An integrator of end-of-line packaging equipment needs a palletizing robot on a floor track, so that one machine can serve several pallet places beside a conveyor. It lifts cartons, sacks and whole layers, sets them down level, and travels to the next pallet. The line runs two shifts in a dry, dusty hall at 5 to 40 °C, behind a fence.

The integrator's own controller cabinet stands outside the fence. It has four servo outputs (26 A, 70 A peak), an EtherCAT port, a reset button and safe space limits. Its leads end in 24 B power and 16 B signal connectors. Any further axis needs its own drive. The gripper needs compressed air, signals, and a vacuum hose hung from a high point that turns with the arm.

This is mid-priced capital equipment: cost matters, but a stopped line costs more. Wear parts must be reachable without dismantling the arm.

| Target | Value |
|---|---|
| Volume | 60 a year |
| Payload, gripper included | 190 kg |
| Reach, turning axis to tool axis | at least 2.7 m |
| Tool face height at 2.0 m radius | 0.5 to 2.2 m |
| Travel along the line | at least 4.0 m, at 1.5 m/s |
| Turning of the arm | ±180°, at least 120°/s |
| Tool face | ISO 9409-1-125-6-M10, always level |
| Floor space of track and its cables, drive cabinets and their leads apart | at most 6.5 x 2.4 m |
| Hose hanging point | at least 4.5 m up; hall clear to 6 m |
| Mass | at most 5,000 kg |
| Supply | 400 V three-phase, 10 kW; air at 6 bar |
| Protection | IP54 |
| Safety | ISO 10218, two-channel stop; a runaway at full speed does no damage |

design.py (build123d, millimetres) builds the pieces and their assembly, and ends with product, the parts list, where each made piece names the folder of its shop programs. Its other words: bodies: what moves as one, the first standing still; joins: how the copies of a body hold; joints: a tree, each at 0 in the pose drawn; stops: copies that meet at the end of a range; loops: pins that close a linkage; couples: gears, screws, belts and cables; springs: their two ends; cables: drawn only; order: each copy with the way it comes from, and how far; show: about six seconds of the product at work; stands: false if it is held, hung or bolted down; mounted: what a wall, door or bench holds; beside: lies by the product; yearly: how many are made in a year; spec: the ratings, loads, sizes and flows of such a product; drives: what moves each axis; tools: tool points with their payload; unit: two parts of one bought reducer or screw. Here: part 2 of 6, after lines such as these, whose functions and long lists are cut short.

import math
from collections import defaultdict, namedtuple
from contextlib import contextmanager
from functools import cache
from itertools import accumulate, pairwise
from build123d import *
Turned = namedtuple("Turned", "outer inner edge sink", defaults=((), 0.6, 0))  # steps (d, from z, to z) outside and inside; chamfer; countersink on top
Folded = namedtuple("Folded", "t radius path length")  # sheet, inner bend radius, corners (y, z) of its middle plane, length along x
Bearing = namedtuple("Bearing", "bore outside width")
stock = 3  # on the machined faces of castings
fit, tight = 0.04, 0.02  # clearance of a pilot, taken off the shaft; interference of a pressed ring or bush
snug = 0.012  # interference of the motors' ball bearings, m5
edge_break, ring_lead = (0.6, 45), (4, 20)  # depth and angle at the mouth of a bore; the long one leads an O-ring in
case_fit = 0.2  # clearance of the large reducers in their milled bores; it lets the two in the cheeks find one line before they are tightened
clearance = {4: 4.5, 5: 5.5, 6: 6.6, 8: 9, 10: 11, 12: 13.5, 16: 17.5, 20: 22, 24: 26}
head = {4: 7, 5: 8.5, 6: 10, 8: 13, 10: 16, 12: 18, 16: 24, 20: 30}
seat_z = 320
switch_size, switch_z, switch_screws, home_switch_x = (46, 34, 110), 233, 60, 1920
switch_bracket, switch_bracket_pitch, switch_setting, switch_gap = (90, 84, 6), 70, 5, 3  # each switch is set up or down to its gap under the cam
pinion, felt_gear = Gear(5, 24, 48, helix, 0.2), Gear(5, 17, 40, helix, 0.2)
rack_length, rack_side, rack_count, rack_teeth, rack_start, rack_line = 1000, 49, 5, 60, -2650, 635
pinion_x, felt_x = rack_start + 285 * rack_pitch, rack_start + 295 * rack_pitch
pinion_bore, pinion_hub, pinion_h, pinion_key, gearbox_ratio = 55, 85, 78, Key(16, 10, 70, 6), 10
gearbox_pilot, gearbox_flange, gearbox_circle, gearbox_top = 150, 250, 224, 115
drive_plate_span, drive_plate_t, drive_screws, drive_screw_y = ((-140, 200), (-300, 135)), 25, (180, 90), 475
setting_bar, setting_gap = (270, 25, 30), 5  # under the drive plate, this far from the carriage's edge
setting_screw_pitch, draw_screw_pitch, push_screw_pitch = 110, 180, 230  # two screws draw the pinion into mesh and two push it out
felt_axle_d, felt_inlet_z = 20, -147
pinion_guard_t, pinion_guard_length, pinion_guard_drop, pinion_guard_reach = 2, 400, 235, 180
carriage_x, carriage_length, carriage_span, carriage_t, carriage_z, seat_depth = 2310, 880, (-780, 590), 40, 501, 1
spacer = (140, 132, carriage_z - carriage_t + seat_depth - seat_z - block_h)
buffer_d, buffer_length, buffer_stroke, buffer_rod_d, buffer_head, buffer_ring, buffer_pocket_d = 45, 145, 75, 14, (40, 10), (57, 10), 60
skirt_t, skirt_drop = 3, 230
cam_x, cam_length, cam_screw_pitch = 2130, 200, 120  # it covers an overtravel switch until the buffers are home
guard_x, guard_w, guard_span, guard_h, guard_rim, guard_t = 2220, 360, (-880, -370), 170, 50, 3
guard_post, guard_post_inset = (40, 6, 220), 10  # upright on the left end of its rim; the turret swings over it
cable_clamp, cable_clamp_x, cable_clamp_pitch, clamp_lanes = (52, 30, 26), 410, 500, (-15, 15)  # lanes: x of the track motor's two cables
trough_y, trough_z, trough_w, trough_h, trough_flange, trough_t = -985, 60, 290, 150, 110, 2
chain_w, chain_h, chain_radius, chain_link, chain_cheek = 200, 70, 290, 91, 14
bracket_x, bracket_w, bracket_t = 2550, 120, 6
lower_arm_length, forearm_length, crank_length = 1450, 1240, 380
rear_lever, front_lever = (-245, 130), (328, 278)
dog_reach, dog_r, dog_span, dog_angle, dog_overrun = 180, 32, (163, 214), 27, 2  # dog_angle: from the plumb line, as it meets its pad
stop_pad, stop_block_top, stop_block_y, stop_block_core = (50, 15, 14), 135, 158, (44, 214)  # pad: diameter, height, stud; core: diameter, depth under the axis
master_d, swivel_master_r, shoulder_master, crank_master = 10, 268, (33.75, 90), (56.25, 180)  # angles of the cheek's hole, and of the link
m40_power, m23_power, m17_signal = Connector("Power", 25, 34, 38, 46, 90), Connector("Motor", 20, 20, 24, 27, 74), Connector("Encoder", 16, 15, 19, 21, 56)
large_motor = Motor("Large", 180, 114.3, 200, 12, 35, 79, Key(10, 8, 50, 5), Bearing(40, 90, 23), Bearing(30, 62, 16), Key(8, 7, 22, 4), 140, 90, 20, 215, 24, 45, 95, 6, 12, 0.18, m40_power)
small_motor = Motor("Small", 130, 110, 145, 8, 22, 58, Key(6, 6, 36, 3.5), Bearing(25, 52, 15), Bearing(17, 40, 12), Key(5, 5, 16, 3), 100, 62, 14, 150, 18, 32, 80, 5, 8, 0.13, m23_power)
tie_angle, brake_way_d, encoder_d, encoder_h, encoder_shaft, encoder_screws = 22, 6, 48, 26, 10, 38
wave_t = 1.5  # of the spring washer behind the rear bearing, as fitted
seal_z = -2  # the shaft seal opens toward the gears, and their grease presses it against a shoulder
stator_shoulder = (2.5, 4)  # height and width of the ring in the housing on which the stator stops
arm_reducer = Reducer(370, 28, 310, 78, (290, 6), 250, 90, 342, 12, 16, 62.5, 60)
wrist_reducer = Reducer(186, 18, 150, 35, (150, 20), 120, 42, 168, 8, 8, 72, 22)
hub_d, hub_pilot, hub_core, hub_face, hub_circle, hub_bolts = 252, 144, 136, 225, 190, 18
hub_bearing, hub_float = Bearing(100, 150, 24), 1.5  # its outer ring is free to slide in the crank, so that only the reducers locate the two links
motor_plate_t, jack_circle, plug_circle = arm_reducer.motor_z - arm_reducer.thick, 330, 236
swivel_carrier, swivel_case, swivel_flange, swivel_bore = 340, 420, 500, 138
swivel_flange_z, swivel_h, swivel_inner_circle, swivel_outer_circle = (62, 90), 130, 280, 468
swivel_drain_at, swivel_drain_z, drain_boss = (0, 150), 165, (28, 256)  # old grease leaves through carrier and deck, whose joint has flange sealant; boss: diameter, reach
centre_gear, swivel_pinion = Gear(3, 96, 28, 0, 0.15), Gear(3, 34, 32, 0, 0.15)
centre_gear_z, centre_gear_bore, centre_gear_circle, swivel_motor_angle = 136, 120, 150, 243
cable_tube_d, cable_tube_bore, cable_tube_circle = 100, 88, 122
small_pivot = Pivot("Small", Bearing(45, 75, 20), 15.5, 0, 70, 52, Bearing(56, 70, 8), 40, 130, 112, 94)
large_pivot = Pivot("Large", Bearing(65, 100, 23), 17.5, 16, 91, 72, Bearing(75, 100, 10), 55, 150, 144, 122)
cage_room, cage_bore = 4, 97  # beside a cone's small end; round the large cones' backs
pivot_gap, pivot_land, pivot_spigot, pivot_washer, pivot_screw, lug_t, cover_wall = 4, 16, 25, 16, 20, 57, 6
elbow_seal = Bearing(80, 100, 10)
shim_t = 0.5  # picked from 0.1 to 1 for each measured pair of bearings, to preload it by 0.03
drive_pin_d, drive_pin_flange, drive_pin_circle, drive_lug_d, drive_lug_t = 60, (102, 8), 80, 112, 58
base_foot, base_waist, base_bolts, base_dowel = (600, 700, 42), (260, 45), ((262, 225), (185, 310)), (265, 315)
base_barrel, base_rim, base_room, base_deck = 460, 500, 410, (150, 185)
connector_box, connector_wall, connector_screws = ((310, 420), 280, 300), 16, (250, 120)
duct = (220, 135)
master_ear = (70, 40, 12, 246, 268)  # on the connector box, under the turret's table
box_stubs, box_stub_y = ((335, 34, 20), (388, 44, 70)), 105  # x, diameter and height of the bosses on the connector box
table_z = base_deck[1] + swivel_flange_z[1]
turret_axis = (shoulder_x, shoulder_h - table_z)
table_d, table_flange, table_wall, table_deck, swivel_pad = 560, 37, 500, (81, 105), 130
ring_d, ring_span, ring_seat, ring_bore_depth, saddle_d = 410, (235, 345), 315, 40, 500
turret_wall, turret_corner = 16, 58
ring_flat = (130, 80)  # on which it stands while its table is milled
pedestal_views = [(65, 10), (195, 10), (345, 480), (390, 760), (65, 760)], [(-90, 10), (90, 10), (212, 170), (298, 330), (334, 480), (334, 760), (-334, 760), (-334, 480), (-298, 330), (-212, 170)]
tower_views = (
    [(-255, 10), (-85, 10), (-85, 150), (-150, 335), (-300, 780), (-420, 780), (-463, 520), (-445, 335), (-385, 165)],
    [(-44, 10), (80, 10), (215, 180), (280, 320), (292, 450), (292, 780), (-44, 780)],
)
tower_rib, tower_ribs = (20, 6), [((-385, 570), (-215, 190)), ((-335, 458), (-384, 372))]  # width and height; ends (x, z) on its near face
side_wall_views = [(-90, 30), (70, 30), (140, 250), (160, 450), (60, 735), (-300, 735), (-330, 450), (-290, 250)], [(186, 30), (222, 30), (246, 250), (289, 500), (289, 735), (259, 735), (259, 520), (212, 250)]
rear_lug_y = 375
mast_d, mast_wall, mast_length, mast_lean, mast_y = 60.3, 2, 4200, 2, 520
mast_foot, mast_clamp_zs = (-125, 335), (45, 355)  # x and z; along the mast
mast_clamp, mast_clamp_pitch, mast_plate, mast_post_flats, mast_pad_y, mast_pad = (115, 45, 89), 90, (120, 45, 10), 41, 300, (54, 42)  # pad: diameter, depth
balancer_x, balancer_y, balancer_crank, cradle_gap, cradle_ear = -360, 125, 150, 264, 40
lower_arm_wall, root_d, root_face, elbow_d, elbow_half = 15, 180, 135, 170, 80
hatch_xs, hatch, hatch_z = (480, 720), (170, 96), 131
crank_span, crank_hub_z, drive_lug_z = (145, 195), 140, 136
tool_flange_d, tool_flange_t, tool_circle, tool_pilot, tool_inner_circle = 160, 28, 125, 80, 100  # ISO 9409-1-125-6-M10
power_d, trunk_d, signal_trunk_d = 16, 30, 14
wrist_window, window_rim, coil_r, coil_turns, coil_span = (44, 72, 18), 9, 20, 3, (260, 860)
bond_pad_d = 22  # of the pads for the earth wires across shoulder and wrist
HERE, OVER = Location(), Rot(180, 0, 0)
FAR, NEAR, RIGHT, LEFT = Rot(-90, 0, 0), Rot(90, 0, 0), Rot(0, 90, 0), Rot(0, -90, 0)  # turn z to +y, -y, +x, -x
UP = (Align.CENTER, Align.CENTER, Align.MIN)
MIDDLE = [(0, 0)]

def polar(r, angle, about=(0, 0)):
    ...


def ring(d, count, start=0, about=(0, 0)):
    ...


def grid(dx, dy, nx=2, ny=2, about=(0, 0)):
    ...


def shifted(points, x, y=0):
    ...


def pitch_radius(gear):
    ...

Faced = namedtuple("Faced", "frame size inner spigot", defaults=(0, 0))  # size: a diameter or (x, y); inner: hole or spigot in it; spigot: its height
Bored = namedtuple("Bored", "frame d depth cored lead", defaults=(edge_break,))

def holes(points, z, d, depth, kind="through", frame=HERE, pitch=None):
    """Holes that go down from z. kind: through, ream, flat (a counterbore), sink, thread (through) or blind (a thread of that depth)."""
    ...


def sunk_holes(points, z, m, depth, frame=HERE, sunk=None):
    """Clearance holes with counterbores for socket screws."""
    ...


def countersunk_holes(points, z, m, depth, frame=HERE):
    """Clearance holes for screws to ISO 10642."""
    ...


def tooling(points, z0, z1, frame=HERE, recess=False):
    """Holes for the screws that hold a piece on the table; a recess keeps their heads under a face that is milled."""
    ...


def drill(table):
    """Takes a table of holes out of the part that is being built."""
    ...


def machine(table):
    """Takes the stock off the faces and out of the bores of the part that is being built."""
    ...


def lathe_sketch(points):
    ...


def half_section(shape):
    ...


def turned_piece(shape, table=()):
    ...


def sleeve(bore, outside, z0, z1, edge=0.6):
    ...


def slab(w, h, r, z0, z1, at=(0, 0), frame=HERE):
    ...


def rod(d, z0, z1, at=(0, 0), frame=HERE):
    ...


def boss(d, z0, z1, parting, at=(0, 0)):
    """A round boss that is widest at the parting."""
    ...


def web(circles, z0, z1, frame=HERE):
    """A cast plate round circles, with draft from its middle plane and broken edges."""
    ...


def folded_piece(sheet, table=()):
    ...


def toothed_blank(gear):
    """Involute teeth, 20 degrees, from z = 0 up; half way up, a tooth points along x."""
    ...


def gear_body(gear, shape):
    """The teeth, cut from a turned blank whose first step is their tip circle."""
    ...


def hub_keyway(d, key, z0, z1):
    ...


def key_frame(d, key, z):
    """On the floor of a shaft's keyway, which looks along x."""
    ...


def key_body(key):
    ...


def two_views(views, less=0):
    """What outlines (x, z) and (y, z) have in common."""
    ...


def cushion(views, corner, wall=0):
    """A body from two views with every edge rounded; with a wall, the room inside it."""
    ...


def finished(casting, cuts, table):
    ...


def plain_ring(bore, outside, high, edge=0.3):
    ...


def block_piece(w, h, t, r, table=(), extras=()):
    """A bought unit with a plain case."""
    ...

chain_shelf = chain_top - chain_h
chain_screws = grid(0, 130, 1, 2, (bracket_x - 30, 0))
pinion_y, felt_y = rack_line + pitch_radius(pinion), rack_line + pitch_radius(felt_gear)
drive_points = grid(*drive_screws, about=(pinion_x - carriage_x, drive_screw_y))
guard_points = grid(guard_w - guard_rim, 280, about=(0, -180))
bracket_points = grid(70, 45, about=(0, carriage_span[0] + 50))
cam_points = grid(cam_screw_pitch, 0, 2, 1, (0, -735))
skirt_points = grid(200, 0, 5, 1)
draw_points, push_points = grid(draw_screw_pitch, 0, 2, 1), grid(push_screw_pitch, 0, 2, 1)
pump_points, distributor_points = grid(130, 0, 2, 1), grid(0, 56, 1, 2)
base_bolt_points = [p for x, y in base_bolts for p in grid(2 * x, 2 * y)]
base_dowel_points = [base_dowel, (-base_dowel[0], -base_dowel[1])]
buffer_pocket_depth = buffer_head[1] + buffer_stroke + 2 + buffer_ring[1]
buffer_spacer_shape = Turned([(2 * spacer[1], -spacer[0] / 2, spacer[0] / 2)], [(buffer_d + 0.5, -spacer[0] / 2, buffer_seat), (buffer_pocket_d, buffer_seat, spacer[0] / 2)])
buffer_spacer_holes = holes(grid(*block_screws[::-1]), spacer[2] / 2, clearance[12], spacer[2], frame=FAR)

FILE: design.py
def make_buffer_spacer():
    with BuildPart() as block:
        Box(spacer[1], spacer[2], spacer[0])
        revolve(half_section(buffer_spacer_shape), Axis.Z, mode=Mode.INTERSECT)
        drill(buffer_spacer_holes)
    return block.part


def buffer_body():
    return turned_piece(Turned([(buffer_d, -buffer_length, 0)], [(0, -buffer_length, 20 - buffer_length), (buffer_rod_d, 20 - buffer_length, 0)]))


def buffer_rod():
    out = buffer_pocket_depth - buffer_ring[1]
    return turned_piece(Turned([(buffer_rod_d, -40, out - buffer_head[1]), (buffer_head[0], out - buffer_head[1], out)], (), 1))


skirt_sheet = Folded(skirt_t, 4, [(-skirt_t / 2, 0), (-skirt_t / 2, -skirt_drop), (28, -skirt_drop)], carriage_length)
skirt_holes = holes(skirt_points, skirt_t, 7, skirt_t, frame=Pos(0, 0, -carriage_t / 2) * NEAR)
cam_low = switch_z + switch_size[2] / 2 + switch_gap - carriage_z + carriage_t  # the switches sense its edge at their middle
cam_sheet = Folded(5, 6, [(-760, -2.5), (-690, -2.5), (-690, cam_low + 2.5), (-605, cam_low + 2.5)], cam_length)
cam_holes = holes(cam_points, 0, clearance[8], cam_sheet.t)
bracket_top = chain_shelf - carriage_z - 0.15
bracket_sheet = Folded(bracket_t, 8, [(carriage_span[0] + 95, bracket_t / 2), (-835, bracket_t / 2), (-835, bracket_top - bracket_t / 2), (trough_y - chain_w / 2, bracket_top - bracket_t / 2)], bracket_w)
bracket_holes = holes(bracket_points, bracket_t, clearance[10], bracket_t) + holes(shifted(chain_screws, -bracket_x, trough_y), bracket_top, 6, bracket_t, "thread")
guard_rim_t, guard_radius, guard_depth = 5, 160, guard_span[1] - guard_span[0]
guard_side, guard_front = guard_w / 2 - guard_t, guard_t - guard_depth
guard_sheet = Folded(guard_t, guard_radius, [(-guard_side, 0), (-guard_side, guard_front), (guard_side, guard_front), (guard_side, 0)], guard_h - 2 * guard_rim_t)
guard_rim_holes = holes(guard_points, guard_rim_t, 10, guard_rim_t)


def make_skirt():
    return folded_piece(skirt_sheet, skirt_holes)


def make_switch_cam():
    return folded_piece(cam_sheet, cam_holes)


def make_chain_bracket():
    return folded_piece(bracket_sheet, bracket_holes)


def make_guard_wall():
    return folded_piece(guard_sheet)


def make_guard_rim():
    with BuildPart() as rim:
        with BuildSketch():
            for less, mode in ((0, Mode.ADD), (guard_rim, Mode.SUBTRACT)):
                RectangleRounded(guard_w - 2 * less, 2 * (guard_depth - less), guard_radius + 1.5 * guard_t - less, mode=mode)
            Rectangle(guard_w, guard_depth, align=(Align.CENTER, Align.MAX), mode=Mode.INTERSECT)
        extrude(amount=guard_rim_t)
        drill(guard_rim_holes)
    return rim.part


def make_guard_post():
    with BuildPart() as upright:
        Box(*guard_post, align=UP)
    return upright.part


def grease_pump():
    return block_piece(156, 100, 8, 10, holes(pump_points, 8, clearance[8], 8), [slab(96, 96, 14, 8, 70), rod(88, 70, 150), rod(94, 150, 160)])


def twin_clamp():
    return block_piece(*cable_clamp, 3, holes(MIDDLE, cable_clamp[2], clearance[6], cable_clamp[2])) - [rod(d, -20, 20, (x, cable_clamp[2] / 2), NEAR) for x, d in zip(clamp_lanes, (power_d, 9))]


def grease_union():
    return turned_piece(Turned([(6, -8, 0), (11, 0, 18)], [(3, -8, 6), (6, 6, 18)], 0.4))


def grease_distributor():
    return block_piece(34, 80, 64, 4, sunk_holes(distributor_points, 64, 6, 64, sunk=44))


# ---------------------------------------------------------------- track drive; z = 0 under the gearbox's flange

felt_at = (felt_x - pinion_x, felt_y - pinion_y)
drive_slots = shifted(drive_points, carriage_x - pinion_x, -pinion_y)
gearbox_points = ring(gearbox_circle, 4)
drive_plate_cuts = [Bored(HERE, gearbox_pilot, drive_plate_t + 0.5, gearbox_pilot - 6)]
drive_plate_tooling = grid(240, 220)
pinion_guard_at = Pos(sum(drive_plate_span[0]) / 2, drive_plate_span[1][1], 0) * Rot(0, 0, 180)
pinion_guard_face, pinion_guard_points = pinion_guard_at * Pos(0, 0, -drive_plate_t / 2) * NEAR, grid(110, 0, 3, 1)
setting_bar_at = Pos(0, carriage_span[1] + setting_gap + setting_bar[1] / 2 - pinion_y, -drive_plate_t - setting_bar[2] / 2)
setting_points, setting_face = grid(setting_screw_pitch, 0, 2, 1), Pos(0, setting_bar[1] / 2, 0) * FAR
setting_bar_holes = (
    holes(setting_points, setting_bar[2] / 2, clearance[12], setting_bar[2])
    + holes(draw_points, 0, clearance[10], setting_bar[1], frame=setting_face) + holes(push_points, 0, 10, setting_bar[1], "thread", setting_face)
)
drive_plate_holes = (
    holes(gearbox_points, 0, 12, drive_plate_t, "thread") + holes([felt_at], 0, clearance[12], drive_plate_t)
    + holes(shifted(setting_points, 0, setting_bar_at.position.Y), 0, 12, drive_plate_t, "thread")
    + tooling(drive_plate_tooling, -drive_plate_t, 0) + holes(pinion_guard_points, 0, 6, 12, "blind", pinion_guard_face)
)
pinion_guard_sheet = Folded(pinion_guard_t, 3, [(-pinion_guard_t / 2, 0), (-pinion_guard_t / 2, -pinion_guard_drop), (pinion_guard_reach, -pinion_guard_drop)], pinion_guard_length)
pinion_guard_holes = holes(pinion_guard_points, pinion_guard_t, clearance[6], pinion_guard_t, frame=Pos(0, 0, -drive_plate_t / 2) * NEAR)
pinion_z = seat_z + (rack_side - pinion.width) / 2 - carriage_z - drive_plate_t
pinion_shape = Turned([(2 * (pitch_radius(pinion) + pinion.module), 0, pinion.width), (pinion_hub, pinion.width, pinion_h)], [(pinion_bore, 0, pinion_h)], 1)
felt_z = pinion_z + (pinion.width - felt_gear.width) / 2
felt_axle_shape = Turned([(felt_axle_d - 0.1, felt_z - 0.5, felt_z + felt_gear.width + 0.3), (36, felt_z + felt_gear.width + 0.3, -drive_plate_t)])
felt_inlet = Pos(18, 0, felt_inlet_z) * RIGHT
felt_axle_holes = (
    holes(MIDDLE, -drive_plate_t, 12, 24, "blind") + holes(MIDDLE, 0.5 - felt_z, 8, 18, "blind", OVER)
    # grease goes in at the side, down the middle and out into the felt
    + holes(MIDDLE, 0.5 - felt_z, 6, felt_inlet_z - felt_z + 8, "recess", OVER) + holes(MIDDLE, 0, 6, 11, "blind", felt_inlet) + holes(MIDDLE, 0, 3, 18, "recess", felt_inlet)
    + holes(MIDDLE, felt_axle_d / 2, 3, felt_axle_d, frame=Pos(0, 0, felt_z + 28) * RIGHT)
)
pinion_washer_d, pinion_washer_t, swivel_washer_d, shaft_washer_t = 72, 12, 48, 10


def drive_plate_sketch(bore):
    (x0, x1), (y0, y1) = drive_plate_span
    with BuildSketch() as outline:
        with Locations(((x0 + x1) / 2, (y0 + y1) / 2)):
            RectangleRounded(x1 - x0, y1 - y0, 25)
        Circle(bore / 2, mode=Mode.SUBTRACT)
        with Locations(drive_slots):  # for setting the backlash
            SlotCenterToCenter(6, 18, rotation=90, mode=Mode.SUBTRACT)
    return outline.sketch


def make_pinion_guard():
    return folded_piece(pinion_guard_sheet, pinion_guard_holes)


def make_drive_plate():
    with BuildPart() as plate:
        extrude(drive_plate_sketch(gearbox_pilot - 6), amount=-drive_plate_t)
        machine(drive_plate_cuts)
        drill(drive_plate_holes)
    return plate.part


def make_setting_bar():
    with BuildPart() as bar:
        Box(*setting_bar)
        drill(setting_bar_holes)
    return bar.part


def rack_pinion():
    with BuildPart() as gear:
        add(gear_body(pinion, pinion_shape))
        add(hub_keyway(pinion_bore, pinion_key, -1, pinion_h + 1), mode=Mode.SUBTRACT)
    return gear.part


def make_pinion_washer():
    return turned_piece(sunk_washer(pinion_washer_d, 16, pinion_washer_t))


def make_felt_axle():
    return turned_piece(felt_axle_shape, felt_axle_holes)


def felt_wheel():
    with BuildPart() as gear:
        add(toothed_blank(felt_gear))
        add(rod(felt_axle_d, -1, felt_gear.width + 1), mode=Mode.SUBTRACT)
    return gear.part


gearbox_holes = holes(ring(large_motor.circle, 4, 45), gearbox_top, 12, 24, "blind")
gearbox_shaft_holes = holes(MIDDLE, -pinion_z - 1, 16, 36, "blind", OVER)
pinion_key_frame = key_frame(pinion_bore, pinion_key, pinion_z + pinion_h / 2)


def gearbox_housing():
    outer = [(140, -120, -25), (gearbox_pilot - fit, -25, 0), (gearbox_flange, 0, 18), (160, 18, 70)]
    inner = [(70.1, -120, -60), (122, -60, 26), (62, 26, 70)]
    with BuildPart() as housing:
        revolve(half_section(Turned(outer, inner, 1)), Axis.Z)
        add(slab(large_motor.side, large_motor.side, 14, 70, gearbox_top))
        add([rod(62, 60, gearbox_top), rod(80.2, 73.9, 86.1), rod(large_motor.pilot, gearbox_top - 5, gearbox_top)], mode=Mode.SUBTRACT)
        drill(gearbox_holes + holes(gearbox_points, 18, clearance[12], 18))
    return housing.part


def gearbox_carrier():
    top = pinion_z + pinion_h
    with BuildPart() as carrier:
        revolve(half_section(Turned([(pinion_bore - 0.01, pinion_z + 1, top), (70, top, -59.9), (120, -59.9, 20)], [(0, pinion_z + 1, -22), (30, -22, 20)], 0.8)), Axis.Z)
        add(pinion_key_frame * key_body(pinion_key), mode=Mode.SUBTRACT)
        drill(gearbox_shaft_holes)
    return carrier.part


def gearbox_sun():
    m, top = large_motor, gearbox_top - 8
    with BuildPart() as sun:
        revolve(half_section(Turned([(28, -20, 27), (60, 27, 74), (80, 74, 86), (60, 86, top)], [(0, -20, 34), (m.shaft, 34, top)])), Axis.Z)
        add(hub_keyway(m.shaft, m.key, 36, top), mode=Mode.SUBTRACT)
    return sun.part


# ---------------------------------------------------------------- servo motors; z = 0 at the flange, the shaft points to -z

Levels = namedtuple("Levels", "barrel shield brake encoder end front rear stack")


def levels(m):
    """Where the parts of a motor begin along its axis; front, rear and stack are spans."""
    shield = m.flange + m.barrel
    brake = shield + m.back
    front, rear = m.flange + 16, shield - 3
    return Levels(m.flange, shield, brake, brake + m.brake, brake + m.cap, (front - m.front.width, front), (rear, rear + m.rear.width), (m.flange + 38, shield - 40))


def tie_points(m):
    return ring((m.stator + m.side) / 2, 4, tie_angle)


def cup_d(m):
    return (m.stator + m.side) // 2 - head[m.tie] // 2 * 2 - 4


def brake_points(m):
    return ring(cup_d(m) - 24 - 2 * m.tie, 3, 90)


def brake_way(m):
    """Where the brake's lead passes the rear shield, between two of the brake's screws and beside the power socket."""
    return 0, -brake_points(m)[0][1]


def motor_seal(m):
    return Bearing(m.front.bore, m.front.bore + (22 if m is large_motor else 15), 8)


def brake_bore(m):
    return m.rear.bore - 2


def front_shield_shape(m):
    z = levels(m)
    outer = [(m.pilot - 0.1, -3, 0), (1.5 * m.side, 0, z.barrel), (m.stator - fit, z.barrel, z.barrel + 5), (m.front.outside + 16, z.barrel + 5, z.front[1])]
    seal, back = motor_seal(m).outside, seal_z + motor_seal(m).width
    return Turned(outer, [(seal, -3, back), (seal - 6, back, back + 4), (seal + 4, back + 4, z.front[0]), (m.front.outside, *z.front)])


def front_shield_holes(m):
    return holes(ring(m.circle, 4, 45), m.flange, clearance[m.bolt], m.flange) + holes(tie_points(m), m.flange, m.tie, m.flange * 2 // 3, "blind")


def front_shield(m):
    with BuildPart() as shield:
        revolve(half_section(front_shield_shape(m)), Axis.Z)
        add(slab(m.side, m.side, 14, -10, 60), mode=Mode.INTERSECT)
        drill(front_shield_holes(m))
    return shield.part


def barrel_outline(m):
    """A square whose corners are notched for the flange's screws."""
    half, notch, cut = m.side / 2 - 2, round(m.circle / 8**0.5 - head[m.bolt] / 2 - 3), m.bolt / 2 + 2
    corner = [(half, notch - 3), (half - 3, notch), (notch + cut, notch), (notch, notch + cut), (notch, half - 3), (notch - 3, half)]
    return [tuple(Vector(*p).rotate(Axis.Z, turn))[:2] for turn in range(0, 360, 90) for p in corner]


def barrel_shape(m):
    z, (high, wide) = levels(m), stator_shoulder
    stop = z.stack[0]
    return Turned([(1.5 * m.side, z.barrel, z.shield)], [(m.stator, z.barrel, stop - wide), (m.stator - 2 * high, stop - wide, stop), (m.stator, stop, z.shield)])


def power_seat(m):
    return Pos(0, 2 - m.side / 2, levels(m).shield - 20) * NEAR * Rot(0, 0, -90)  # x toward the flange


def signal_seat(m):
    return Pos(0, 0, levels(m).end) * Rot(0, 0, -90)


def barrel_holes(m):
    return holes(MIDDLE, 0, m.power.thread, (m.side - m.stator) / 2, "thread", power_seat(m), 1.5)


def barrel(m):
    with BuildPart() as housing:
        with BuildSketch(Plane.XY.offset(m.flange)):
            Polygon(*barrel_outline(m), align=None)
            with Locations(tie_points(m)):
                Circle(m.tie / 2 + 0.5, mode=Mode.SUBTRACT)
        extrude(amount=m.barrel)
        revolve(half_section(barrel_shape(m)), Axis.Z, mode=Mode.INTERSECT)
        drill(barrel_holes(m))
    return housing.part


def rear_shield_shape(m):
    z = levels(m)
    outer = [(m.stator - fit, z.shield - 5, z.shield), (m.side - 4, z.shield, z.brake - 3), (cup_d(m) - 10 - 2 * fit, z.brake - 3, z.brake)]
    return Turned(outer, [(m.rear.outside, z.shield - 5, z.rear[1] + wave_t), (m.rear.bore + 16, z.rear[1] + wave_t, z.brake)])


def rear_shield_holes(m):
    z = levels(m)
    return holes(tie_points(m), z.brake - 3, clearance[m.tie], m.back - 3) + holes(brake_points(m), z.brake, m.tie, 12, "blind") + holes([brake_way(m)], z.brake, brake_way_d, m.back + 5)


def cap_shape(m):
    z = levels(m)
    return Turned([(m.side - 4, z.brake - 3, z.brake + 10), (cup_d(m), z.brake + 10, z.end)], [(cup_d(m) - 10, z.brake - 3, z.end - 8), (0, z.end - 8, z.end)], 1.5)


def cap_holes(m):
    return holes(tie_points(m), levels(m).brake + 10, clearance[m.tie], 13) + holes(MIDDLE, 0, m17_signal.thread, 8, "thread", signal_seat(m), 1.5)


def shaft_shape(m):
    z = levels(m)
    ends = [-m.stub, -3, z.front[1], *z.stack, *z.rear, z.encoder - 2, z.encoder + encoder_h - 6]
    sizes = [m.shaft - 0.01, m.front.bore + snug, m.front.bore + 10, m.front.bore + 5 - fit, m.rear.bore + 6, m.rear.bore + snug, brake_bore(m) - 0.01, encoder_shaft - 0.01]
    return Turned([(d, *span) for d, span in zip(sizes, pairwise(ends))], (), 0.5)


def shaft_keys(m):
    """The drive key and the brake's key, each with its place."""
    return [(m.key, key_frame(m.shaft, m.key, 5 - m.stub + m.key.length / 2)), (m.brake_key, key_frame(brake_bore(m), m.brake_key, levels(m).brake + 2 + m.brake_key.length / 2))]


def shaft_holes(m):
    return holes(MIDDLE, m.stub, m.end_screw, 2 * m.end_screw + 4, "blind", OVER)


def motor_shaft(m):
    with BuildPart() as shaft:
        revolve(half_section(shaft_shape(m)), Axis.Z)
        add([frame * key_body(key) for key, frame in shaft_keys(m)], mode=Mode.SUBTRACT)
        drill(shaft_holes(m))
    return shaft.part


def make_large_front_shield():
    return front_shield(large_motor)


def make_small_front_shield():
    return front_shield(small_motor)


def make_large_motor_housing():
    return barrel(large_motor)


def make_small_motor_housing():
    return barrel(small_motor)


def make_large_rear_shield():
    return turned_piece(rear_shield_shape(large_motor), rear_shield_holes(large_motor))


def make_small_rear_shield():
    return turned_piece(rear_shield_shape(small_motor), rear_shield_holes(small_motor))


def make_large_motor_cap():
    return turned_piece(cap_shape(large_motor), cap_holes(large_motor))


def make_small_motor_cap():
    return turned_piece(cap_shape(small_motor), cap_holes(small_motor))


def make_large_motor_shaft():
    return motor_shaft(large_motor)


def make_small_motor_shaft():
    return motor_shaft(small_motor)


def stator(m):
    """The laminated stack, with the end turns of its twelve coils."""
    z0, z1 = levels(m).stack
    with BuildPart() as core:
        revolve(half_section(sleeve(m.gap + 2, m.stator + m.shrink, z0, z1)), Axis.Z)
        add([slab(0.15 * m.stator - 6, 0.14 * m.stator, 4, z0 - 16, z1 + 9, (m.gap / 2 + 0.075 * m.stator + 1, 0), Rot(0, 0, 30 * k)) for k in range(12)])
    return core.part


def rotor(m):
    return turned_piece(sleeve(m.front.bore + 5, m.gap, *levels(m).stack))


def wave_washer(m):
    return plain_ring(m.rear.outside - 7, m.rear.outside - 1, wave_t, 0)


def brake_disc_d(m):
    return cup_d(m) - 30 - 4 * m.tie


def encoder_holes(m):
    return holes(grid(encoder_screws, 0, 2, 1), levels(m).encoder, 4, 6, "thread")


def brake_body(m):
    z, hub = levels(m), brake_bore(m) + 16
    inner = [(hub + 1, z.brake, z.brake + 4), (brake_disc_d(m) + 2, z.brake + 4, z.brake + 12.4), (hub + 1, z.brake + 12.4, z.encoder - 6), (brake_bore(m) + 2, z.encoder - 6, z.encoder)]
    return turned_piece(Turned([(cup_d(m) - 20, z.brake, z.encoder)], inner, 0.4), holes(brake_points(m), z.encoder, clearance[m.tie], m.brake) + encoder_holes(m))


def brake_disc(m):
    z, hub = levels(m).brake, brake_bore(m) + 16
    top = z + m.brake_key.length + 4
    with BuildPart() as disc:
        revolve(half_section(Turned([(hub, z + 0.5, z + 4.2), (brake_disc_d(m), z + 4.2, z + 12.2), (hub, z + 12.2, top)], [(brake_bore(m), z + 0.5, top)], 0.4)), Axis.Z)
        add(hub_keyway(brake_bore(m), m.brake_key, z, top), mode=Mode.SUBTRACT)
    return disc.part


def encoder_case():
    inner = [(20.2, 0, 8), (30, 8, 11), (20.2, 11, encoder_h - 4), (0, encoder_h - 4, encoder_h)]
    return turned_piece(Turned([(encoder_d, 0, encoder_h)], inner, 0.4), sunk_holes(grid(encoder_screws, 0, 2, 1), encoder_h, 4, encoder_h, sunk=encoder_h - 7))


def encoder_disc():
    return turned_piece(Turned([(20, 1, 8.2), (28, 8.2, 10.8), (20, 10.8, encoder_h - 6)], [(encoder_shaft, 1, encoder_h - 6)], 0.4))


def plug_axis(c):
    return Pos(0, 0, c.body / 2 + 8) * RIGHT


def motor_socket(c):
    """An angled socket, keyed."""
    half = c.body / 2
    with BuildPart() as socket:
        revolve(half_section(Turned([(c.thread, -8, 0), (c.body + 4, 0, 3)], [(c.thread - 8, -8, 3)])), Axis.Z)
        add([slab(c.body, c.body, 6, 3, c.body + 8), rod(c.nose, half - 2, half + 14, frame=plug_axis(c)), slab(4, 3, 0.5, half - 2, half + 12, (-c.nose / 2, 0), plug_axis(c))])
    return socket.part


def motor_plug(c):
    z = c.body / 2
    outer = [(c.plug, z, z + 22), (c.plug - 4, z + 22, c.length - 12), (c.plug * 2 // 3, c.length - 12, c.length)]
    with BuildPart() as plug:
        revolve(half_section(Turned(outer, [(c.nose + 0.1, z, z + 14), (0, z + 14, c.length)], 0.4)), Axis.Z)
        add(slab(4.2, 3.2, 0.5, z - 1, z + 13, (-c.nose / 2, 0)), mode=Mode.SUBTRACT)
    return plug.part


# ---------------------------------------------------------------- reducers; z = 0 at the flange's seat, the output faces -z


def reducer_top(r):
    return r.thick + r.back[1]


def main_bearing(r):
    """The angular-contact pair inside a reducer: its size and the two heights where it stands."""
    size = Bearing(r.carrier - 20, r.carrier + 14, 0.18 * (r.nose + reducer_top(r)) // 1)
    return size, (12 - r.nose, reducer_top(r) - 8 - size.width)


def reducer_seal(r):
    return Bearing(r.carrier, r.carrier + 16, 9)


def case_points(r):
    return ring(r.circle, r.bolts, 22.5 if r is wrist_reducer else 0)


def reducer_case(r):
    (b, (low, high)), top = main_bearing(r), reducer_top(r)
    groove = [(r.spigot - case_fit, -r.nose, -14), (r.spigot - 6.4, -14, -8.6), (r.spigot - case_fit, -8.6, 0)] if r is arm_reducer else [(r.spigot, -r.nose, 0)]
    inner = [(reducer_seal(r).outside, -r.nose, low), (b.outside, low, low + b.width), (r.carrier + 4, low + b.width, high), (b.outside, high, top)]
    return turned_piece(Turned([*groove, (r.flange, 0, r.thick), (r.back[0] - fit, r.thick, top)], inner), holes(case_points(r), r.thick, clearance[r.bolt], r.thick))


def input_d(m):
    return round(1.6 * m.shaft)


flange_points = ring(tool_inner_circle, 12, 15)
flange_dowel_at = (28, 0)
wrist_carrier_holes = holes(flange_points, wrist_reducer.face, 8, 13, "blind", OVER) + holes([flange_dowel_at], wrist_reducer.face, 8, 13, "ream", OVER)
wrist_carrier_holes += holes(MIDDLE, wrist_reducer.face, 10, 9, "thread", OVER)  # its drain, reached through the tool flange


def reducer_carrier(r, m):
    (b, (low, high)), top = main_bearing(r), reducer_top(r) - 2
    nose = [(hub_pilot - fit, -r.face - 6, -r.face)] if r is arm_reducer else []
    outer = [*nose, (r.carrier - fit, -r.face, low), (b.bore - 0.1, low, low + b.width), (r.carrier + 2, low + b.width, high), (b.bore - 0.1, high, high + b.width), (r.carrier, high + b.width, top)]
    floor = -r.tip - m.end_screw - 3
    table = sunk_holes(ring(hub_circle, hub_bolts), top, 16, top + r.face, sunk=top - 14) if r is arm_reducer else wrist_carrier_holes
    return turned_piece(Turned(outer, [(0, outer[0][1], floor), (input_d(m) + 3, floor, top)], 0.5), table)


def input_gear(r, m):
    top, tip = r.motor_z - 8, r.motor_z - m.stub
    with BuildPart() as gear:
        revolve(half_section(Turned([(input_d(m) - 8, -r.tip, tip - 12), (input_d(m), tip - 12, top)], [(clearance[m.end_screw], -r.tip, tip), (m.shaft, tip, top)], 0.5)), Axis.Z)
        add(hub_keyway(m.shaft, m.key, tip + 2, top), mode=Mode.SUBTRACT)
    return gear.part


motor_plate_cuts = [Bored(OVER, arm_reducer.back[0], arm_reducer.back[1] + 1, large_motor.pilot - 6), Bored(Pos(0, 0, arm_reducer.back[1] + 1) * OVER, large_motor.pilot, motor_plate_t - arm_reducer.back[1] - 0.5, large_motor.pilot - 6)]
jack_points, plug_points = ring(jack_circle, 4, 11.25), ring(plug_circle, 2, 65)  # grease goes in at the lower plug, and the upper one vents
jack_holes = holes(jack_points, motor_plate_t, 8, motor_plate_t, "thread")
motor_plate_holes = (
    sunk_holes(case_points(arm_reducer), motor_plate_t, 12, motor_plate_t, sunk=10) + holes(ring(large_motor.circle, 4, 45), motor_plate_t, 12, 18, "blind")
    + holes(plug_points, motor_plate_t, 10, motor_plate_t - arm_reducer.back[1] - 1, "thread") + jack_holes
)


def make_motor_plate():
    with BuildPart() as plate:
        Cylinder(arm_reducer.flange / 2 - 1, motor_plate_t, align=UP)
        machine(motor_plate_cuts)
        drill(motor_plate_holes)
    return plate.part


# The hollow swivel reducer; z = 0 on the base
swivel_bearing, swivel_bearing_zs, swivel_seal = Bearing(swivel_carrier - 16, swivel_carrier + 30, 26), (24, 82), Bearing(swivel_carrier, swivel_carrier + 32, 14)
swivel_carrier_holes = holes(ring(swivel_inner_circle, 12, 15), 0, 16, 30, "blind", OVER)
swivel_grease_way = holes([swivel_drain_at], 118, 12, 118) + holes(MIDDLE, 0, 8, 30, frame=Pos(0, swivel_drain_at[1] + 30, swivel_bearing_zs[0] + swivel_bearing.width + 6) * FAR)
swivel_sleeve_holes = holes(ring(centre_gear_circle, 6), centre_gear_z, 8, 15, "thread")


def swivel_reducer_carrier():
    (low, high), b = swivel_bearing_zs, swivel_bearing
    outer = [(swivel_carrier - fit, 0, low), (b.bore - 0.1, low, low + b.width), (swivel_carrier + 10, low + b.width, high), (b.bore - 0.1, high, high + b.width), (swivel_carrier, high + b.width, 118)]
    return turned_piece(Turned(outer, [(swivel_bore, 0, 96), (swivel_bore + 24, 96, 110), (swivel_bore, 110, 118)], 0.8), swivel_carrier_holes + swivel_grease_way)


def swivel_reducer_case():
    (low, high), b, (z0, z1) = swivel_bearing_zs, swivel_bearing, swivel_flange_z
    outer = [(swivel_case, 8, z0), (swivel_flange, z0, z1), (swivel_case - case_fit, z1, z1 + 8), (swivel_case - 6.4, z1 + 8, z1 + 13.4), (swivel_case - case_fit, z1 + 13.4, swivel_h - 8)]
    inner = [(swivel_seal.outside, 8, low), (b.outside, low, low + b.width), (swivel_carrier + 12, low + b.width, high), (b.outside, high, swivel_h - 8)]
    return turned_piece(Turned(outer, inner, 0.6), holes(ring(swivel_outer_circle, 16), z1, clearance[12], z1 - z0))


def swivel_reducer_sleeve():
    outer = [(swivel_bore - 0.2, 20, 96.1), (swivel_bore + 23.8, 96.1, 109.9), (swivel_bore - 0.2, 109.9, 121), (centre_gear_circle + 20, 121, centre_gear_z), (centre_gear_bore - fit, centre_gear_z, centre_gear_z + 8)]
    return turned_piece(Turned(outer, [(cable_tube_d + 4, 20, centre_gear_z + 8)]), swivel_sleeve_holes)


centre_gear_shape = sleeve(centre_gear_bore, 2 * (pitch_radius(centre_gear) + centre_gear.module), 0, centre_gear.width)
centre_gear_holes = countersunk_holes(ring(centre_gear_circle, 6), centre_gear.width, 8, centre_gear.width)
swivel_pinion_h = 83
swivel_pinion_shape = Turned([(2 * (pitch_radius(swivel_pinion) + swivel_pinion.module), 0, swivel_pinion.width), (60, swivel_pinion.width, swivel_pinion_h)], [(swivel_washer_d + 4, 0, 6), (large_motor.shaft, 6, swivel_pinion_h)])
cable_tube_shape = Turned([(cable_tube_circle + 16, -8, 0), (cable_tube_d + 4 - 4 * fit, 0, 12), (cable_tube_d, 12, table_z + table_deck[1] + 6 - base_deck[0])], [(cable_tube_bore, -8, table_z + table_deck[1] + 6 - base_deck[0])], 1.5)
cable_tube_holes = holes(ring(cable_tube_circle, 4), 0, clearance[6], 8)


def swivel_centre_gear():
    with BuildPart() as gear:
        add(gear_body(centre_gear, centre_gear_shape))
        drill(centre_gear_holes)
    return gear.part


def swivel_input_gear():
    with BuildPart() as gear:
        add(gear_body(swivel_pinion, swivel_pinion_shape))
        add(hub_keyway(large_motor.shaft, large_motor.key, 0, swivel_pinion_h), mode=Mode.SUBTRACT)
    return gear.part


def make_swivel_washer():
    return turned_piece(sunk_washer(swivel_washer_d, 12, shaft_washer_t))


def make_cable_tube():
    return turned_piece(cable_tube_shape, cable_tube_holes)


# ---------------------------------------------------------------- pivots


def pivot_top(p):
    """From the lug's face to the end of the pair of bearings."""
    return pivot_land + 2 * p.bearing.width + p.spread


def cup_span(p):
    """The outer faces of the cups. A spread pair stands back to back, so that its cones reach past them."""
    inset = p.bearing.width - p.cup if p.spread else 0
    return pivot_land + inset, pivot_top(p) - inset


def eye_span(p):
    return pivot_gap, cup_span(p)[1] + 4


def cover_points(p):
    return ring(p.circle, 4, 45)


def lug_cuts(p, frame, d, cored=0):
    """Face and pilot bore for a pivot's pin."""
    return [Faced(frame, d), Bored(frame, p.spigot, pivot_spigot + 1, cored)]


def lug_holes(p, frame):
    return holes(MIDDLE, -pivot_spigot - 1, pivot_screw, lug_t - pivot_spigot + 2, "thread", frame)


def drive_lug_back(frame):
    return frame * Pos(0, 0, -drive_lug_t) * OVER


def drive_lug_cuts(frame):
    """A drive pin is pressed right through its lug, from the back."""
    return [Faced(face, drive_lug_d + 6, drive_pin_d - 2 * stock) for face in (frame, drive_lug_back(frame))] + [Bored(frame, drive_pin_d, drive_lug_t + 1, drive_pin_d - 2 * stock)]


def drive_lug_holes(frame):
    return holes(drive_pin_points, 0, 8, 16, "blind", drive_lug_back(frame))


def drive_lug_core(frame):
    return rod(drive_pin_d - 2 * stock, -drive_lug_t - 10, 10, frame=frame)


def eye_cuts(p, frame):
    """The cover's face and the seats of an eye; frame lies on the lug. The cups of a spread pair are pressed in from both sides, against a shoulder between them."""
    top, cored = eye_span(p)[1], p.shoulder - 2 * stock
    face, under = frame * Pos(0, 0, top), frame * Pos(0, 0, pivot_gap) * OVER
    if not p.spread:
        return [Faced(face, p.eye + 8, cored), Bored(face, p.bearing.outside, top - pivot_land, cored), Bored(frame * Pos(0, 0, pivot_land), p.shoulder, pivot_land - pivot_gap + 1, cored)]
    low, seat = pivot_land + p.bearing.width, p.bearing.outside - tight
    high = low + p.spread
    return [Faced(face, p.eye + 8, cored), Bored(face, seat, top - high, cored), Bored(frame * Pos(0, 0, high), p.shoulder, p.spread + 1, cored), Bored(under, seat, low - pivot_gap, cored)]


def eye_holes(p, frame):
    return holes(cover_points(p), eye_span(p)[1], 6, 12, "blind", frame)


def eye_boss(p, at=(0, 0)):
    z0, z1 = eye_span(p)
    return boss(p.eye + 2, z0, z1 + stock, (z0 + z1) / 2, at)


def eye_core(p, at=(0, 0), reach=30):
    return rod(p.shoulder - 2 * stock, -reach, eye_span(p)[1] + reach, at)


def journal(p, z=0):
    """The steps of a pin for seal and bearings, on a face at z."""
    land = z + pivot_land
    steps = [(p.seal.bore, z, land)] if p.spread else [(p.seal.bore, z, land - cage_room), (p.nose, land - cage_room, land)]
    return [*steps, (p.bearing.bore, land, z + pivot_top(p) - 1)]


def journal_thread(p, z=0):
    return holes(MIDDLE, journal(p, z)[-1][2], pivot_screw, 32, "blind")

def pin_shape(p):
    steps = [(p.spigot + tight, -pivot_spigot, 0), *journal(p)]
    return Turned(steps, [(clearance[pivot_screw], -pivot_spigot, steps[-1][2])], 1)


drive_pin_end = drive_lug_t + drive_pin_flange[1]
drive_pin_shape = Turned([(drive_pin_flange[0], -drive_pin_end, -drive_lug_t), (drive_pin_d + 2 * tight, -drive_lug_t, 0), *journal(small_pivot)], (), 1)
drive_pin_points = ring(drive_pin_circle, 4, 45)
drive_pin_holes = countersunk_holes(drive_pin_points, drive_pin_end, 8, drive_pin_flange[1], OVER)
cone_ring, elbow_ring = (large_pivot.bearing.bore + 0.1, large_pivot.nose), (large_pivot.bearing.bore + 0.1, elbow_seal.bore - 2)
cone_spacer_shape = sleeve(*cone_ring, 0, large_pivot.spread - shim_t, 0.4)


def sunk_washer(d, m, t):
    """An end washer for a countersunk screw."""
    return Turned([(d, 0, t)], [(clearance[m], 0, t)], sink=2.24 * m)


def end_washer_shape(p):
    washer = sunk_washer(p.seal.bore, pivot_screw, pivot_washer)
    return washer if p.spread else washer._replace(outer=[(p.nose, 0, cage_room), (p.seal.bore, cage_room, pivot_washer)])


def cover_ring(p):
    return cage_bore if p.spread else p.bearing.outside - 7, p.bearing.outside - 0.1


def cover_top(p):
    return pivot_top(p) + pivot_washer + 2 - eye_span(p)[1] + cover_wall


def cover_shape(p):
    """The small one bears on a cup through its shim; the large one's spigot only centres it."""
    (bore, spigot), tip, top = cover_ring(p), cup_span(p)[1] + (2 if p.spread else shim_t) - eye_span(p)[1], cover_top(p)
    return Turned([(spigot, tip, 0), (p.eye, 0, top)], [(bore, tip, top - cover_wall), (0, top - cover_wall, top)], 0.4 if p.spread else 0.6)


def cover_holes(p):
    top = cover_top(p)
    return sunk_holes(cover_points(p), top, 6, top, sunk=top - 7) + holes(MIDDLE, top, 6, cover_wall, "thread")


def make_small_pin():
    return turned_piece(pin_shape(small_pivot))


def make_large_pin():
    return turned_piece(pin_shape(large_pivot))


def make_drive_pin():
    return turned_piece(drive_pin_shape, drive_pin_holes + journal_thread(small_pivot))


def make_cone_spacer():
    return turned_piece(cone_spacer_shape)


def rubber_stop():
    return turned_piece(Turned([(8, -stop_pad[2], 0), (stop_pad[0], 0, stop_pad[1])], (), 1))


def grease_nipple():  # DIN 3405 A, M6
    with BuildPart() as nipple:
        revolve(half_section(sleeve(2, 6, -5.5, 1, 0.4)), Axis.Z)
        with BuildSketch():
            RegularPolygon(3.5, 6, major_radius=False)
            Circle(1, mode=Mode.SUBTRACT)
        extrude(amount=3)
    return nipple.part


def make_small_end_washer():
    return turned_piece(end_washer_shape(small_pivot))


def make_large_end_washer():
    return turned_piece(end_washer_shape(large_pivot))


def make_small_pivot_cover():
    return turned_piece(cover_shape(small_pivot), cover_holes(small_pivot))


def make_large_pivot_cover():
    return turned_piece(cover_shape(large_pivot), cover_holes(large_pivot))


# ---------------------------------------------------------------- cast seats of the harness


def window_collar(frame, z0, z1):
    w, h, r = wrist_window
    return slab(w + 2 * window_rim, h + 2 * window_rim, r + window_rim, z0, z1, frame=frame)


def bond_boss(frame):
    return rod(bond_pad_d, -14, 0, frame=frame)


def bond_hole(frame):
    return holes(MIDDLE, 0, 6, 11, "blind", frame)


# ---------------------------------------------------------------- stops and mastering holes of the shoulder


def stop_dogs(swing, side):
    """The two dogs on the hub of a link; side is 1 toward the near cheek."""
    angles = (270 + dog_angle + dog_overrun - swing[0], 270 - dog_angle - dog_overrun - swing[1])
    return [web([(*polar(dog_reach / 2, angle), dog_r), (*polar(dog_reach, angle), dog_r)], *sorted(side * z for z in dog_span)) for angle in angles]


def dog_master_hole(master, side):
    return holes([polar(arm_reducer.circle / 2, master[0] - master[1])], max(side * z for z in dog_span), master_d, dog_span[1] - dog_span[0], "ream")


# ---------------------------------------------------------------- base

connector_face = Pos(connector_box[0][1], 0, connector_box[2] / 2 + 5) * RIGHT * Rot(0, 0, 90)  # x across, y up
connector_size = (connector_box[1], connector_box[2] - 10)
connector_opening = (connector_size[0] - 56, connector_size[1] - 2 * connector_wall)
connector_points = grid(connector_screws[0], connector_screws[1], 2, 3)
base_tooling = grid(430, 510)
drain_seat = Pos(0, drain_boss[1], swivel_drain_z) * FAR
base_cuts = [
    Faced(OVER, (base_foot[0] + 20, base_foot[1] + 20)),
    Faced(Pos(0, 0, base_deck[0]) * OVER, swivel_inner_circle + 50, cable_tube_d),
    Bored(Pos(0, 0, base_deck[0]) * OVER, cable_tube_d + 4, base_deck[1] - base_deck[0] + 10, cable_tube_d - 2),
    Faced(Pos(0, 0, base_deck[1] + 6), swivel_bore + 16, cable_tube_d),
    Faced(Pos(0, 0, base_deck[1]), swivel_carrier + 16, swivel_bore - fit, 6),
]
base_holes = (
    holes(base_bolt_points, base_foot[2], clearance[20], base_foot[2]) + holes(base_bolt_points, base_foot[2], 40, 2, "flat")
    + holes(base_dowel_points, base_foot[2], 12, base_foot[2], "ream")
    + holes([(swivel_master_r, 0)], master_ear[4], master_d, master_ear[4] - master_ear[3], "ream")
    + holes(ring(swivel_inner_circle, 12, 15), base_deck[1], clearance[16], base_deck[1] - base_deck[0])
    + holes(ring(cable_tube_circle, 4), 0, 6, 12, "blind", Pos(0, 0, base_deck[0]) * OVER)
    + holes(connector_points, 0, 6, 14, "blind", connector_face)
    + holes([swivel_drain_at], base_deck[1], 12, base_deck[1] - swivel_drain_z + 5, "recess") + holes(MIDDLE, 0, 10, 12, "blind", drain_seat) + holes(MIDDLE, 0, 8, drain_boss[1] - swivel_drain_at[1], frame=drain_seat)
    + tooling(base_tooling, -base_foot[2], 0, OVER, True)
)


@cache
def base_casting():
    (x0, x1), wide, high = connector_box
    under, top = base_deck
    with BuildPart() as base:
        with BuildSketch(Plane.XY.offset(-stock)) as foot:
            Rectangle(*base_foot[:2])
            for turn, half in ((90, base_foot[0] / 2), (0, base_foot[1] / 2), (180, base_foot[1] / 2)):
                with Locations(Rot(0, 0, turn) * Pos(0, half)):
                    Trapezoid(base_waist[0], base_waist[1], 55, rotation=180, align=(Align.CENTER, Align.MIN), mode=Mode.SUBTRACT)
            fillet(foot.vertices(), 22)
        extrude(amount=base_foot[2] + stock)
        barrel = [(0, 20), (base_barrel + 40, 20), (base_barrel + 40, 48), (base_barrel, 68), (base_barrel - 10, 130), (base_rim, 146), (base_rim, top - 16), (base_rim - 12, top - 10)]
        seat = [(swivel_carrier + 8, top - 8), (swivel_carrier + 2, top + stock), (swivel_bore + 8, top + stock), (swivel_bore + 7, top + 6 + stock), (0, top + 6 + stock)]
        revolve(lathe_sketch(barrel + seat), Axis.Z)
        add(slab(duct[0], duct[1] - 12, 24, 150, x0 + 10, (0, duct[1] / 2 + 6), RIGHT * Rot(0, 0, 90)))
        add(slab(*connector_size, 20, x0 - x1, 0, frame=connector_face))
        add(slab(*master_ear, (swivel_flange / 2 + 5 + master_ear[0] / 2, 0)))
        add([boss(d, high - 10, high + h, high - 5, (x, box_stub_y)) for x, d, h in box_stubs])
        add(rod(drain_boss[0], swivel_carrier / 2 - drain_boss[1], 0, frame=drain_seat))
        room = [(0, -10), (base_room, -10), (base_room, under - 20), (base_room - 30, under + 3), (swivel_inner_circle + 46, under + 3), (swivel_inner_circle + 40, under - stock), (cable_tube_d - 2, under - stock), (cable_tube_d - 2, top + 20), (0, top + 20)]
        revolve(lathe_sketch(room), Axis.Z, mode=Mode.SUBTRACT)
        add(slab(duct[0] - 2 * connector_wall, duct[1] - 3 * connector_wall, 14, 150, x0 + 30, (0, duct[1] / 2 + 8), RIGHT * Rot(0, 0, 90)), mode=Mode.SUBTRACT)
        add(slab(*connector_opening, 14, x0 - x1 + connector_wall, 5, frame=connector_face), mode=Mode.SUBTRACT)
    return base.part


def make_base():
    return finished(base_casting(), base_cuts, base_holes)


# ---------------------------------------------------------------- turret

UPRIGHT = Plane((0, 0, 0), x_dir=(0, 0, 1), z_dir=(0, 1, 0))
swivel_centres = pitch_radius(centre_gear) + pitch_radius(swivel_pinion)
swivel_motor_seat = Pos(*polar(swivel_centres, swivel_motor_angle), swivel_pad)
ring_seats = [Pos(turret_axis[0], side * ring_seat, turret_axis[1]) * turn for side, turn in ((1, FAR * Rot(0, 0, 180)), (-1, NEAR))]  # y up
rear_lug = Pos(turret_axis[0] + rear_lever[0], rear_lug_y, turret_axis[1] + rear_lever[1]) * FAR
cradle_faces = [Pos(balancer_x, balancer_y + side * (cradle_gap / 2 + cradle_ear), turret_axis[1]) * turn for side, turn in ((1, FAR), (-1, NEAR))]
mast_axis = Pos(mast_foot[0], mast_y, mast_foot[1]) * Rot(0, -mast_lean, 0)
mast_seats = [mast_axis * Pos(0, mast_pad_y - mast_y, z) * FAR for z in mast_clamp_zs]
mast_post_points = grid(mast_clamp_pitch, 0, 2, 1)
mast_pads = [seat * Pos(*at) for seat in mast_seats for at in mast_post_points]
stop_faces = [Pos(turret_axis[0], 0, turret_axis[1]) * end * Rot(0, -dog_angle, 0) * Pos(-dog_r - stop_pad[1], 0, -dog_reach) * RIGHT for end in (HERE, Rot(0, 0, 180))]
stop_pad_points = grid(0, sum(dog_span), 1, 2)
trunnion_d, trunnion_pin_circle, cradle_d = 50, 70, 150
# Tooling holes in the deck; then two take the harness bracket's screws, and four the plugs that fill and vent the gears
harness_bracket_points, grease_points = [(-20, 120), (20, 160)], [(-70, 90), (35, -95), (-155, -66), (30, -170)]
turret_bond = Pos(-72, 20, table_deck[1])
turret_cuts = [
    Faced(OVER, table_d + 8, swivel_case - 10),
    Bored(OVER, swivel_case, 25, swivel_case - 10, ring_lead),
    Faced(Pos(0, 0, table_deck[0]) * OVER, 160, cable_tube_d + 4),
    Bored(Pos(0, 0, table_deck[0]) * OVER, cable_tube_d + 20, 12, cable_tube_d + 4),
    Faced(swivel_motor_seat, (large_motor.side + 6, large_motor.side + 6)),
    Bored(swivel_motor_seat, large_motor.pilot, 22, large_motor.pilot - 2 * stock),
    *(cut for seat in ring_seats for cut in (
        Faced(seat * Pos(0, 0, ring_span[1] - ring_seat), ring_d + 4, arm_reducer.flange - 4),
        Bored(seat * Pos(0, 0, ring_span[1] - ring_seat), arm_reducer.flange + 2, ring_span[1] - ring_seat, arm_reducer.flange - 4),
        Faced(seat, arm_reducer.flange + 2, arm_reducer.spigot - 2 * stock),
        Bored(seat, arm_reducer.spigot, ring_bore_depth + 2, arm_reducer.spigot - 2 * stock, ring_lead),
    )),
    *lug_cuts(small_pivot, rear_lug, 96, small_pivot.spigot - 2 * stock),
    *(cut for face in cradle_faces for cut in (Faced(face, 104), Bored(face, trunnion_d, cradle_ear + 1, trunnion_d - 2 * stock))),
    *(Faced(pad, mast_pad[0] + 8) for pad in mast_pads),
]
turret_holes = (
    holes(ring(swivel_outer_circle, 16), 0, 12, 22, "blind", OVER)
    + holes(ring(large_motor.circle, 4, 45), 0, 12, 22, "blind", swivel_motor_seat)
    + [h for seat in ring_seats for h in holes(ring(arm_reducer.circle, arm_reducer.bolts), 0, 12, 26, "blind", seat)]
    + [h for face in stop_faces for h in holes(stop_pad_points, 0, 8, 18, "blind", face)]
    + [h for seat, angle in zip(ring_seats, (180 - shoulder_master[0], crank_master[0])) for h in holes([polar(arm_reducer.circle / 2, angle)], 0, master_d, ring_seat - ring_span[0] + 1, "ream", seat)]
    + holes([(swivel_master_r, 0)], 0, master_d, table_flange + 4, "ream", OVER)
    + lug_holes(small_pivot, rear_lug)
    + [h for face in cradle_faces for h in holes(ring(trunnion_pin_circle, 4, 45), 0, 8, 16, "blind", face)]
    + [h for pad in mast_pads for h in holes(MIDDLE, 0, 16, 27, "blind", pad)]
    + holes(harness_bracket_points + grease_points, table_deck[1], 10, table_deck[1] - table_deck[0], "thread") + bond_hole(turret_bond)
    + tooling(harness_bracket_points + grease_points, *table_deck)
    + tooling([(110, 290), (240, 290)], -290, 290, NEAR) + tooling([(-330, 330), (-370, 480)], -292, 52, NEAR) + tooling([(-180, 590), (-100, 550), (-30, 580), (-20, 670)], -289, -259, NEAR)
)


def table_body():
    under, top = table_deck
    return [(0, -stock), (table_d, -stock), (table_d, table_flange - 6), (table_d - 12, table_flange), (table_wall + 8, table_flange + 4), (table_wall, table_flange + 12), (table_wall - 4, top - 18), (table_wall - 18, top - 5), (table_wall - 44, top), (0, top)]


def saddle(grown=0):
    """The room between the cheeks, in which lower arm and crank turn."""
    return rod(saddle_d + 2 * grown, -ring_span[0] - grown, ring_span[0] + grown, frame=Pos(turret_axis[0], 0, turret_axis[1]) * FAR)


def stop_block():
    """A wedge between the stop faces, across the whole saddle; only its ends stay."""
    half = [(depth * math.sin(math.radians(dog_angle)) - dog_r - stop_pad[1]) / math.cos(math.radians(dog_angle)) for depth in (stop_block_top, saddle_d / 2 + 4)]
    with BuildPart() as block:
        with BuildSketch(Plane.XZ):
            with Locations(turret_axis):
                Polygon((-half[0], -stop_block_top), (-half[1], -saddle_d / 2 - 4), (half[1], -saddle_d / 2 - 4), (half[0], -stop_block_top), align=None)
        extrude(amount=ring_span[0] + 12, both=True)
        Box(2000, 2 * stop_block_y, 2000, mode=Mode.SUBTRACT)
        add(rod(stop_block_core[0], -ring_span[1], ring_span[1], (turret_axis[0], turret_axis[1] - stop_block_core[1]), NEAR), mode=Mode.SUBTRACT)
    return block.part


def cradle(grown=0):
    """The room in which the balancer rocks."""
    return slab(cradle_gap + 2 * grown, 500 + 2 * grown, 100 + grown, -600, -150, (balancer_y, turret_axis[1] + 105), RIGHT * Rot(0, 0, 90))


@cache
def turret_rooms():
    """The hollows of pedestal and tower, with their windows."""
    with BuildPart() as table:
        revolve(lathe_sketch([(max(d - 6, 0), min(z, table_deck[1] - 2)) for d, z in table_body()[:2] + table_body()[5:8] + table_body()[9:]]), Axis.Z)
    with BuildPart() as front:
        add(cushion(pedestal_views, turret_corner, turret_wall))
        add(table.part, mode=Mode.SUBTRACT)
        add(saddle(turret_wall), mode=Mode.SUBTRACT)
        add(rod(ring_d - 10, -400, 400, frame=Pos(turret_axis[0], 0, turret_axis[1]) * FAR), mode=Mode.SUBTRACT)
        add(slab(90, 130, 30, -380, 380, (190, 395), NEAR))
        add(slab(150, 130, 40, 40, 120, (0, 260), RIGHT * Rot(0, 0, 90)))
    with BuildPart() as rear:
        add(cushion(tower_views, turret_corner, turret_wall))
        add(cradle(turret_wall), mode=Mode.SUBTRACT)
        split(bisect_by=Plane.XY.offset(turret_axis[1] - 105), keep=Keep.BOTTOM)
        add(table.part, mode=Mode.SUBTRACT)
        add(slab(110, 220, 45, -300, -80, (70, 330), RIGHT * Rot(0, 0, 90)))
    return front.part, rear.part


@cache
def turret_casting():
    under, top = table_deck
    out, r, tower_face = ring_span[1] - ring_seat + stock, arm_reducer, tower_views[1][0][0]
    with BuildPart() as pedestal:
        add(cushion(pedestal_views, turret_corner))
        add(saddle(), mode=Mode.SUBTRACT)
    with BuildPart() as tower:
        add(cushion(tower_views, turret_corner))
        add(cradle(), mode=Mode.SUBTRACT)
    with BuildPart() as cheek:
        revolve(lathe_sketch([(0, ring_span[0] - ring_seat - 1), (ring_d - 16, ring_span[0] - ring_seat - 1), (ring_d, ring_span[0] - ring_seat + 8), (ring_d, out - 9), (ring_d - 12, out), (0, out)]), Axis.Z)
    with BuildPart() as ring_core:
        revolve(lathe_sketch([(0, -100), (r.spigot + 8, -100), (r.spigot + 8, -ring_bore_depth), (r.spigot - 2 * stock, -ring_bore_depth), (r.spigot - 2 * stock, stock), (r.flange - 4, stock), (r.flange - 4, out + 5), (0, out + 5)]), Axis.Z)
    with BuildPart() as turret:
        revolve(lathe_sketch(table_body()), Axis.Z)
        add([pedestal.part, tower.part, two_views(side_wall_views)])
        add([seat * cheek.part for seat in ring_seats])
        add(stop_block())
        add([web([(*a, tower_rib[0] / 2), (*b, tower_rib[0] / 2)], -tower_face - tower_rib[1], tower_rib[1] - tower_face, NEAR) for a, b in tower_ribs])
        add([slab(*ring_flat, 12, ring_d / 2 - 20, ring_d / 2 + 1, (0, side * sum(ring_span) / 2), Pos(turret_axis[0], 0, turret_axis[1])) for side in (-1, 1)])
        add(web([(*turret_axis, 150), (turret_axis[0] + rear_lever[0], turret_axis[1] + rear_lever[1], 56)], -ring_span[1] + 2, -ring_span[1] + 25, NEAR))
        add(rod(90, -lug_t, stock, frame=rear_lug))
        for face in cradle_faces:
            add([rod(cradle_d, -cradle_ear + 1, -2, frame=face), rod(100, -10, stock, frame=face)])
        add([rod(mast_pad[0], -mast_pad[1], stock, frame=pad) for pad in mast_pads])
        add(slab(large_motor.side, large_motor.side, 14, -30, stock, frame=swivel_motor_seat))
        add(rod(156, table_flange - swivel_pad - 10, -20, frame=swivel_motor_seat))
        for room in turret_rooms():
            add(room, mode=Mode.SUBTRACT)
        add([seat * ring_core.part for seat in ring_seats], mode=Mode.SUBTRACT)
        gear_room = [(0, -10), (swivel_case - 10, -10), (swivel_case - 10, 23), (swivel_case + 6, 23), (swivel_case + 6, 50), (swivel_case - 40, under + 2), (156, under + 2), (150, under - stock), (cable_tube_d + 4, under - stock), (cable_tube_d + 4, top + 10), (0, top + 10)]
        revolve(lathe_sketch(gear_room), Axis.Z, mode=Mode.SUBTRACT)
        add(rod(124, 38 - swivel_pad, -20, frame=swivel_motor_seat), mode=Mode.SUBTRACT)
        add(rod(large_motor.pilot - 2 * stock, -25, 10, frame=swivel_motor_seat), mode=Mode.SUBTRACT)
        add(rod(small_pivot.spigot - 2 * stock, -pivot_spigot - 2, 10, frame=rear_lug), mode=Mode.SUBTRACT)
        add([rod(trunnion_d - 2 * stock, -cradle_ear - 10, 10, frame=face) for face in cradle_faces], mode=Mode.SUBTRACT)
    return turret.part


def make_turret():
    return finished(turret_casting(), turret_cuts, turret_holes)


# ---------------------------------------------------------------- lower arm

far_hub, near_hub = Pos(0, 0, -hub_face) * OVER, Pos(0, 0, hub_face)
balancer_lug = Pos(0, balancer_crank, -balancer_y - sum(eye_span(small_pivot)) / 2)
elbow_faces = [Pos(lower_arm_length, 0, elbow_half), Pos(lower_arm_length, 0, -elbow_half) * OVER]
elbow_seat_depth, elbow_core = 12 + large_pivot.bearing.width, large_pivot.shoulder - 2 * stock
hatch_seats = [Pos(x, 0, hatch_z) for x in hatch_xs]
hatch_points = grid(hatch[0] - 26, hatch[1] - 26)
lower_arm_windows, harness_z, window_size = ((300, 70), (1290, 56)), 20, (90, 64, 28)  # (x, y) in the back wall, for the harness
lower_arm_bond = Pos(210, 85, harness_z) * FAR
lower_arm_cuts = [
    Faced(far_hub, hub_d + 8, hub_core),
    Bored(far_hub, hub_pilot, 8, hub_core),
    Faced(Pos(0, 0, crank_hub_z + hub_bearing.width), hub_bearing.bore + 16, 60),
    Faced(Pos(0, 0, crank_hub_z), hub_bearing.bore + 40, hub_bearing.bore + tight, hub_bearing.width),
    *lug_cuts(small_pivot, balancer_lug, 70),
    *(cut for face in elbow_faces for cut in (
        Faced(face, elbow_d + 6, elbow_core),
        Bored(face, large_pivot.bearing.outside - tight, elbow_seat_depth, elbow_core),
        Bored(face * Pos(0, 0, -elbow_seat_depth), large_pivot.shoulder, cage_room + 1, elbow_core),
    )),
    *(Faced(seat, (hatch[0] + 16, hatch[1] + 16)) for seat in hatch_seats),
]
lower_arm_holes = (
    holes(ring(hub_circle, hub_bolts), 0, 16, 30, "blind", far_hub) + lug_holes(small_pivot, balancer_lug) + dog_master_hole(shoulder_master, -1) + bond_hole(lower_arm_bond)
    + [h for seat in hatch_seats for h in holes(hatch_points, 0, 6, 12, "blind", seat)]
    + tooling([(200, -50), (200, 50), (350, -46), (350, 46), (1060, -28), (1060, 28)], -150, 130)
)
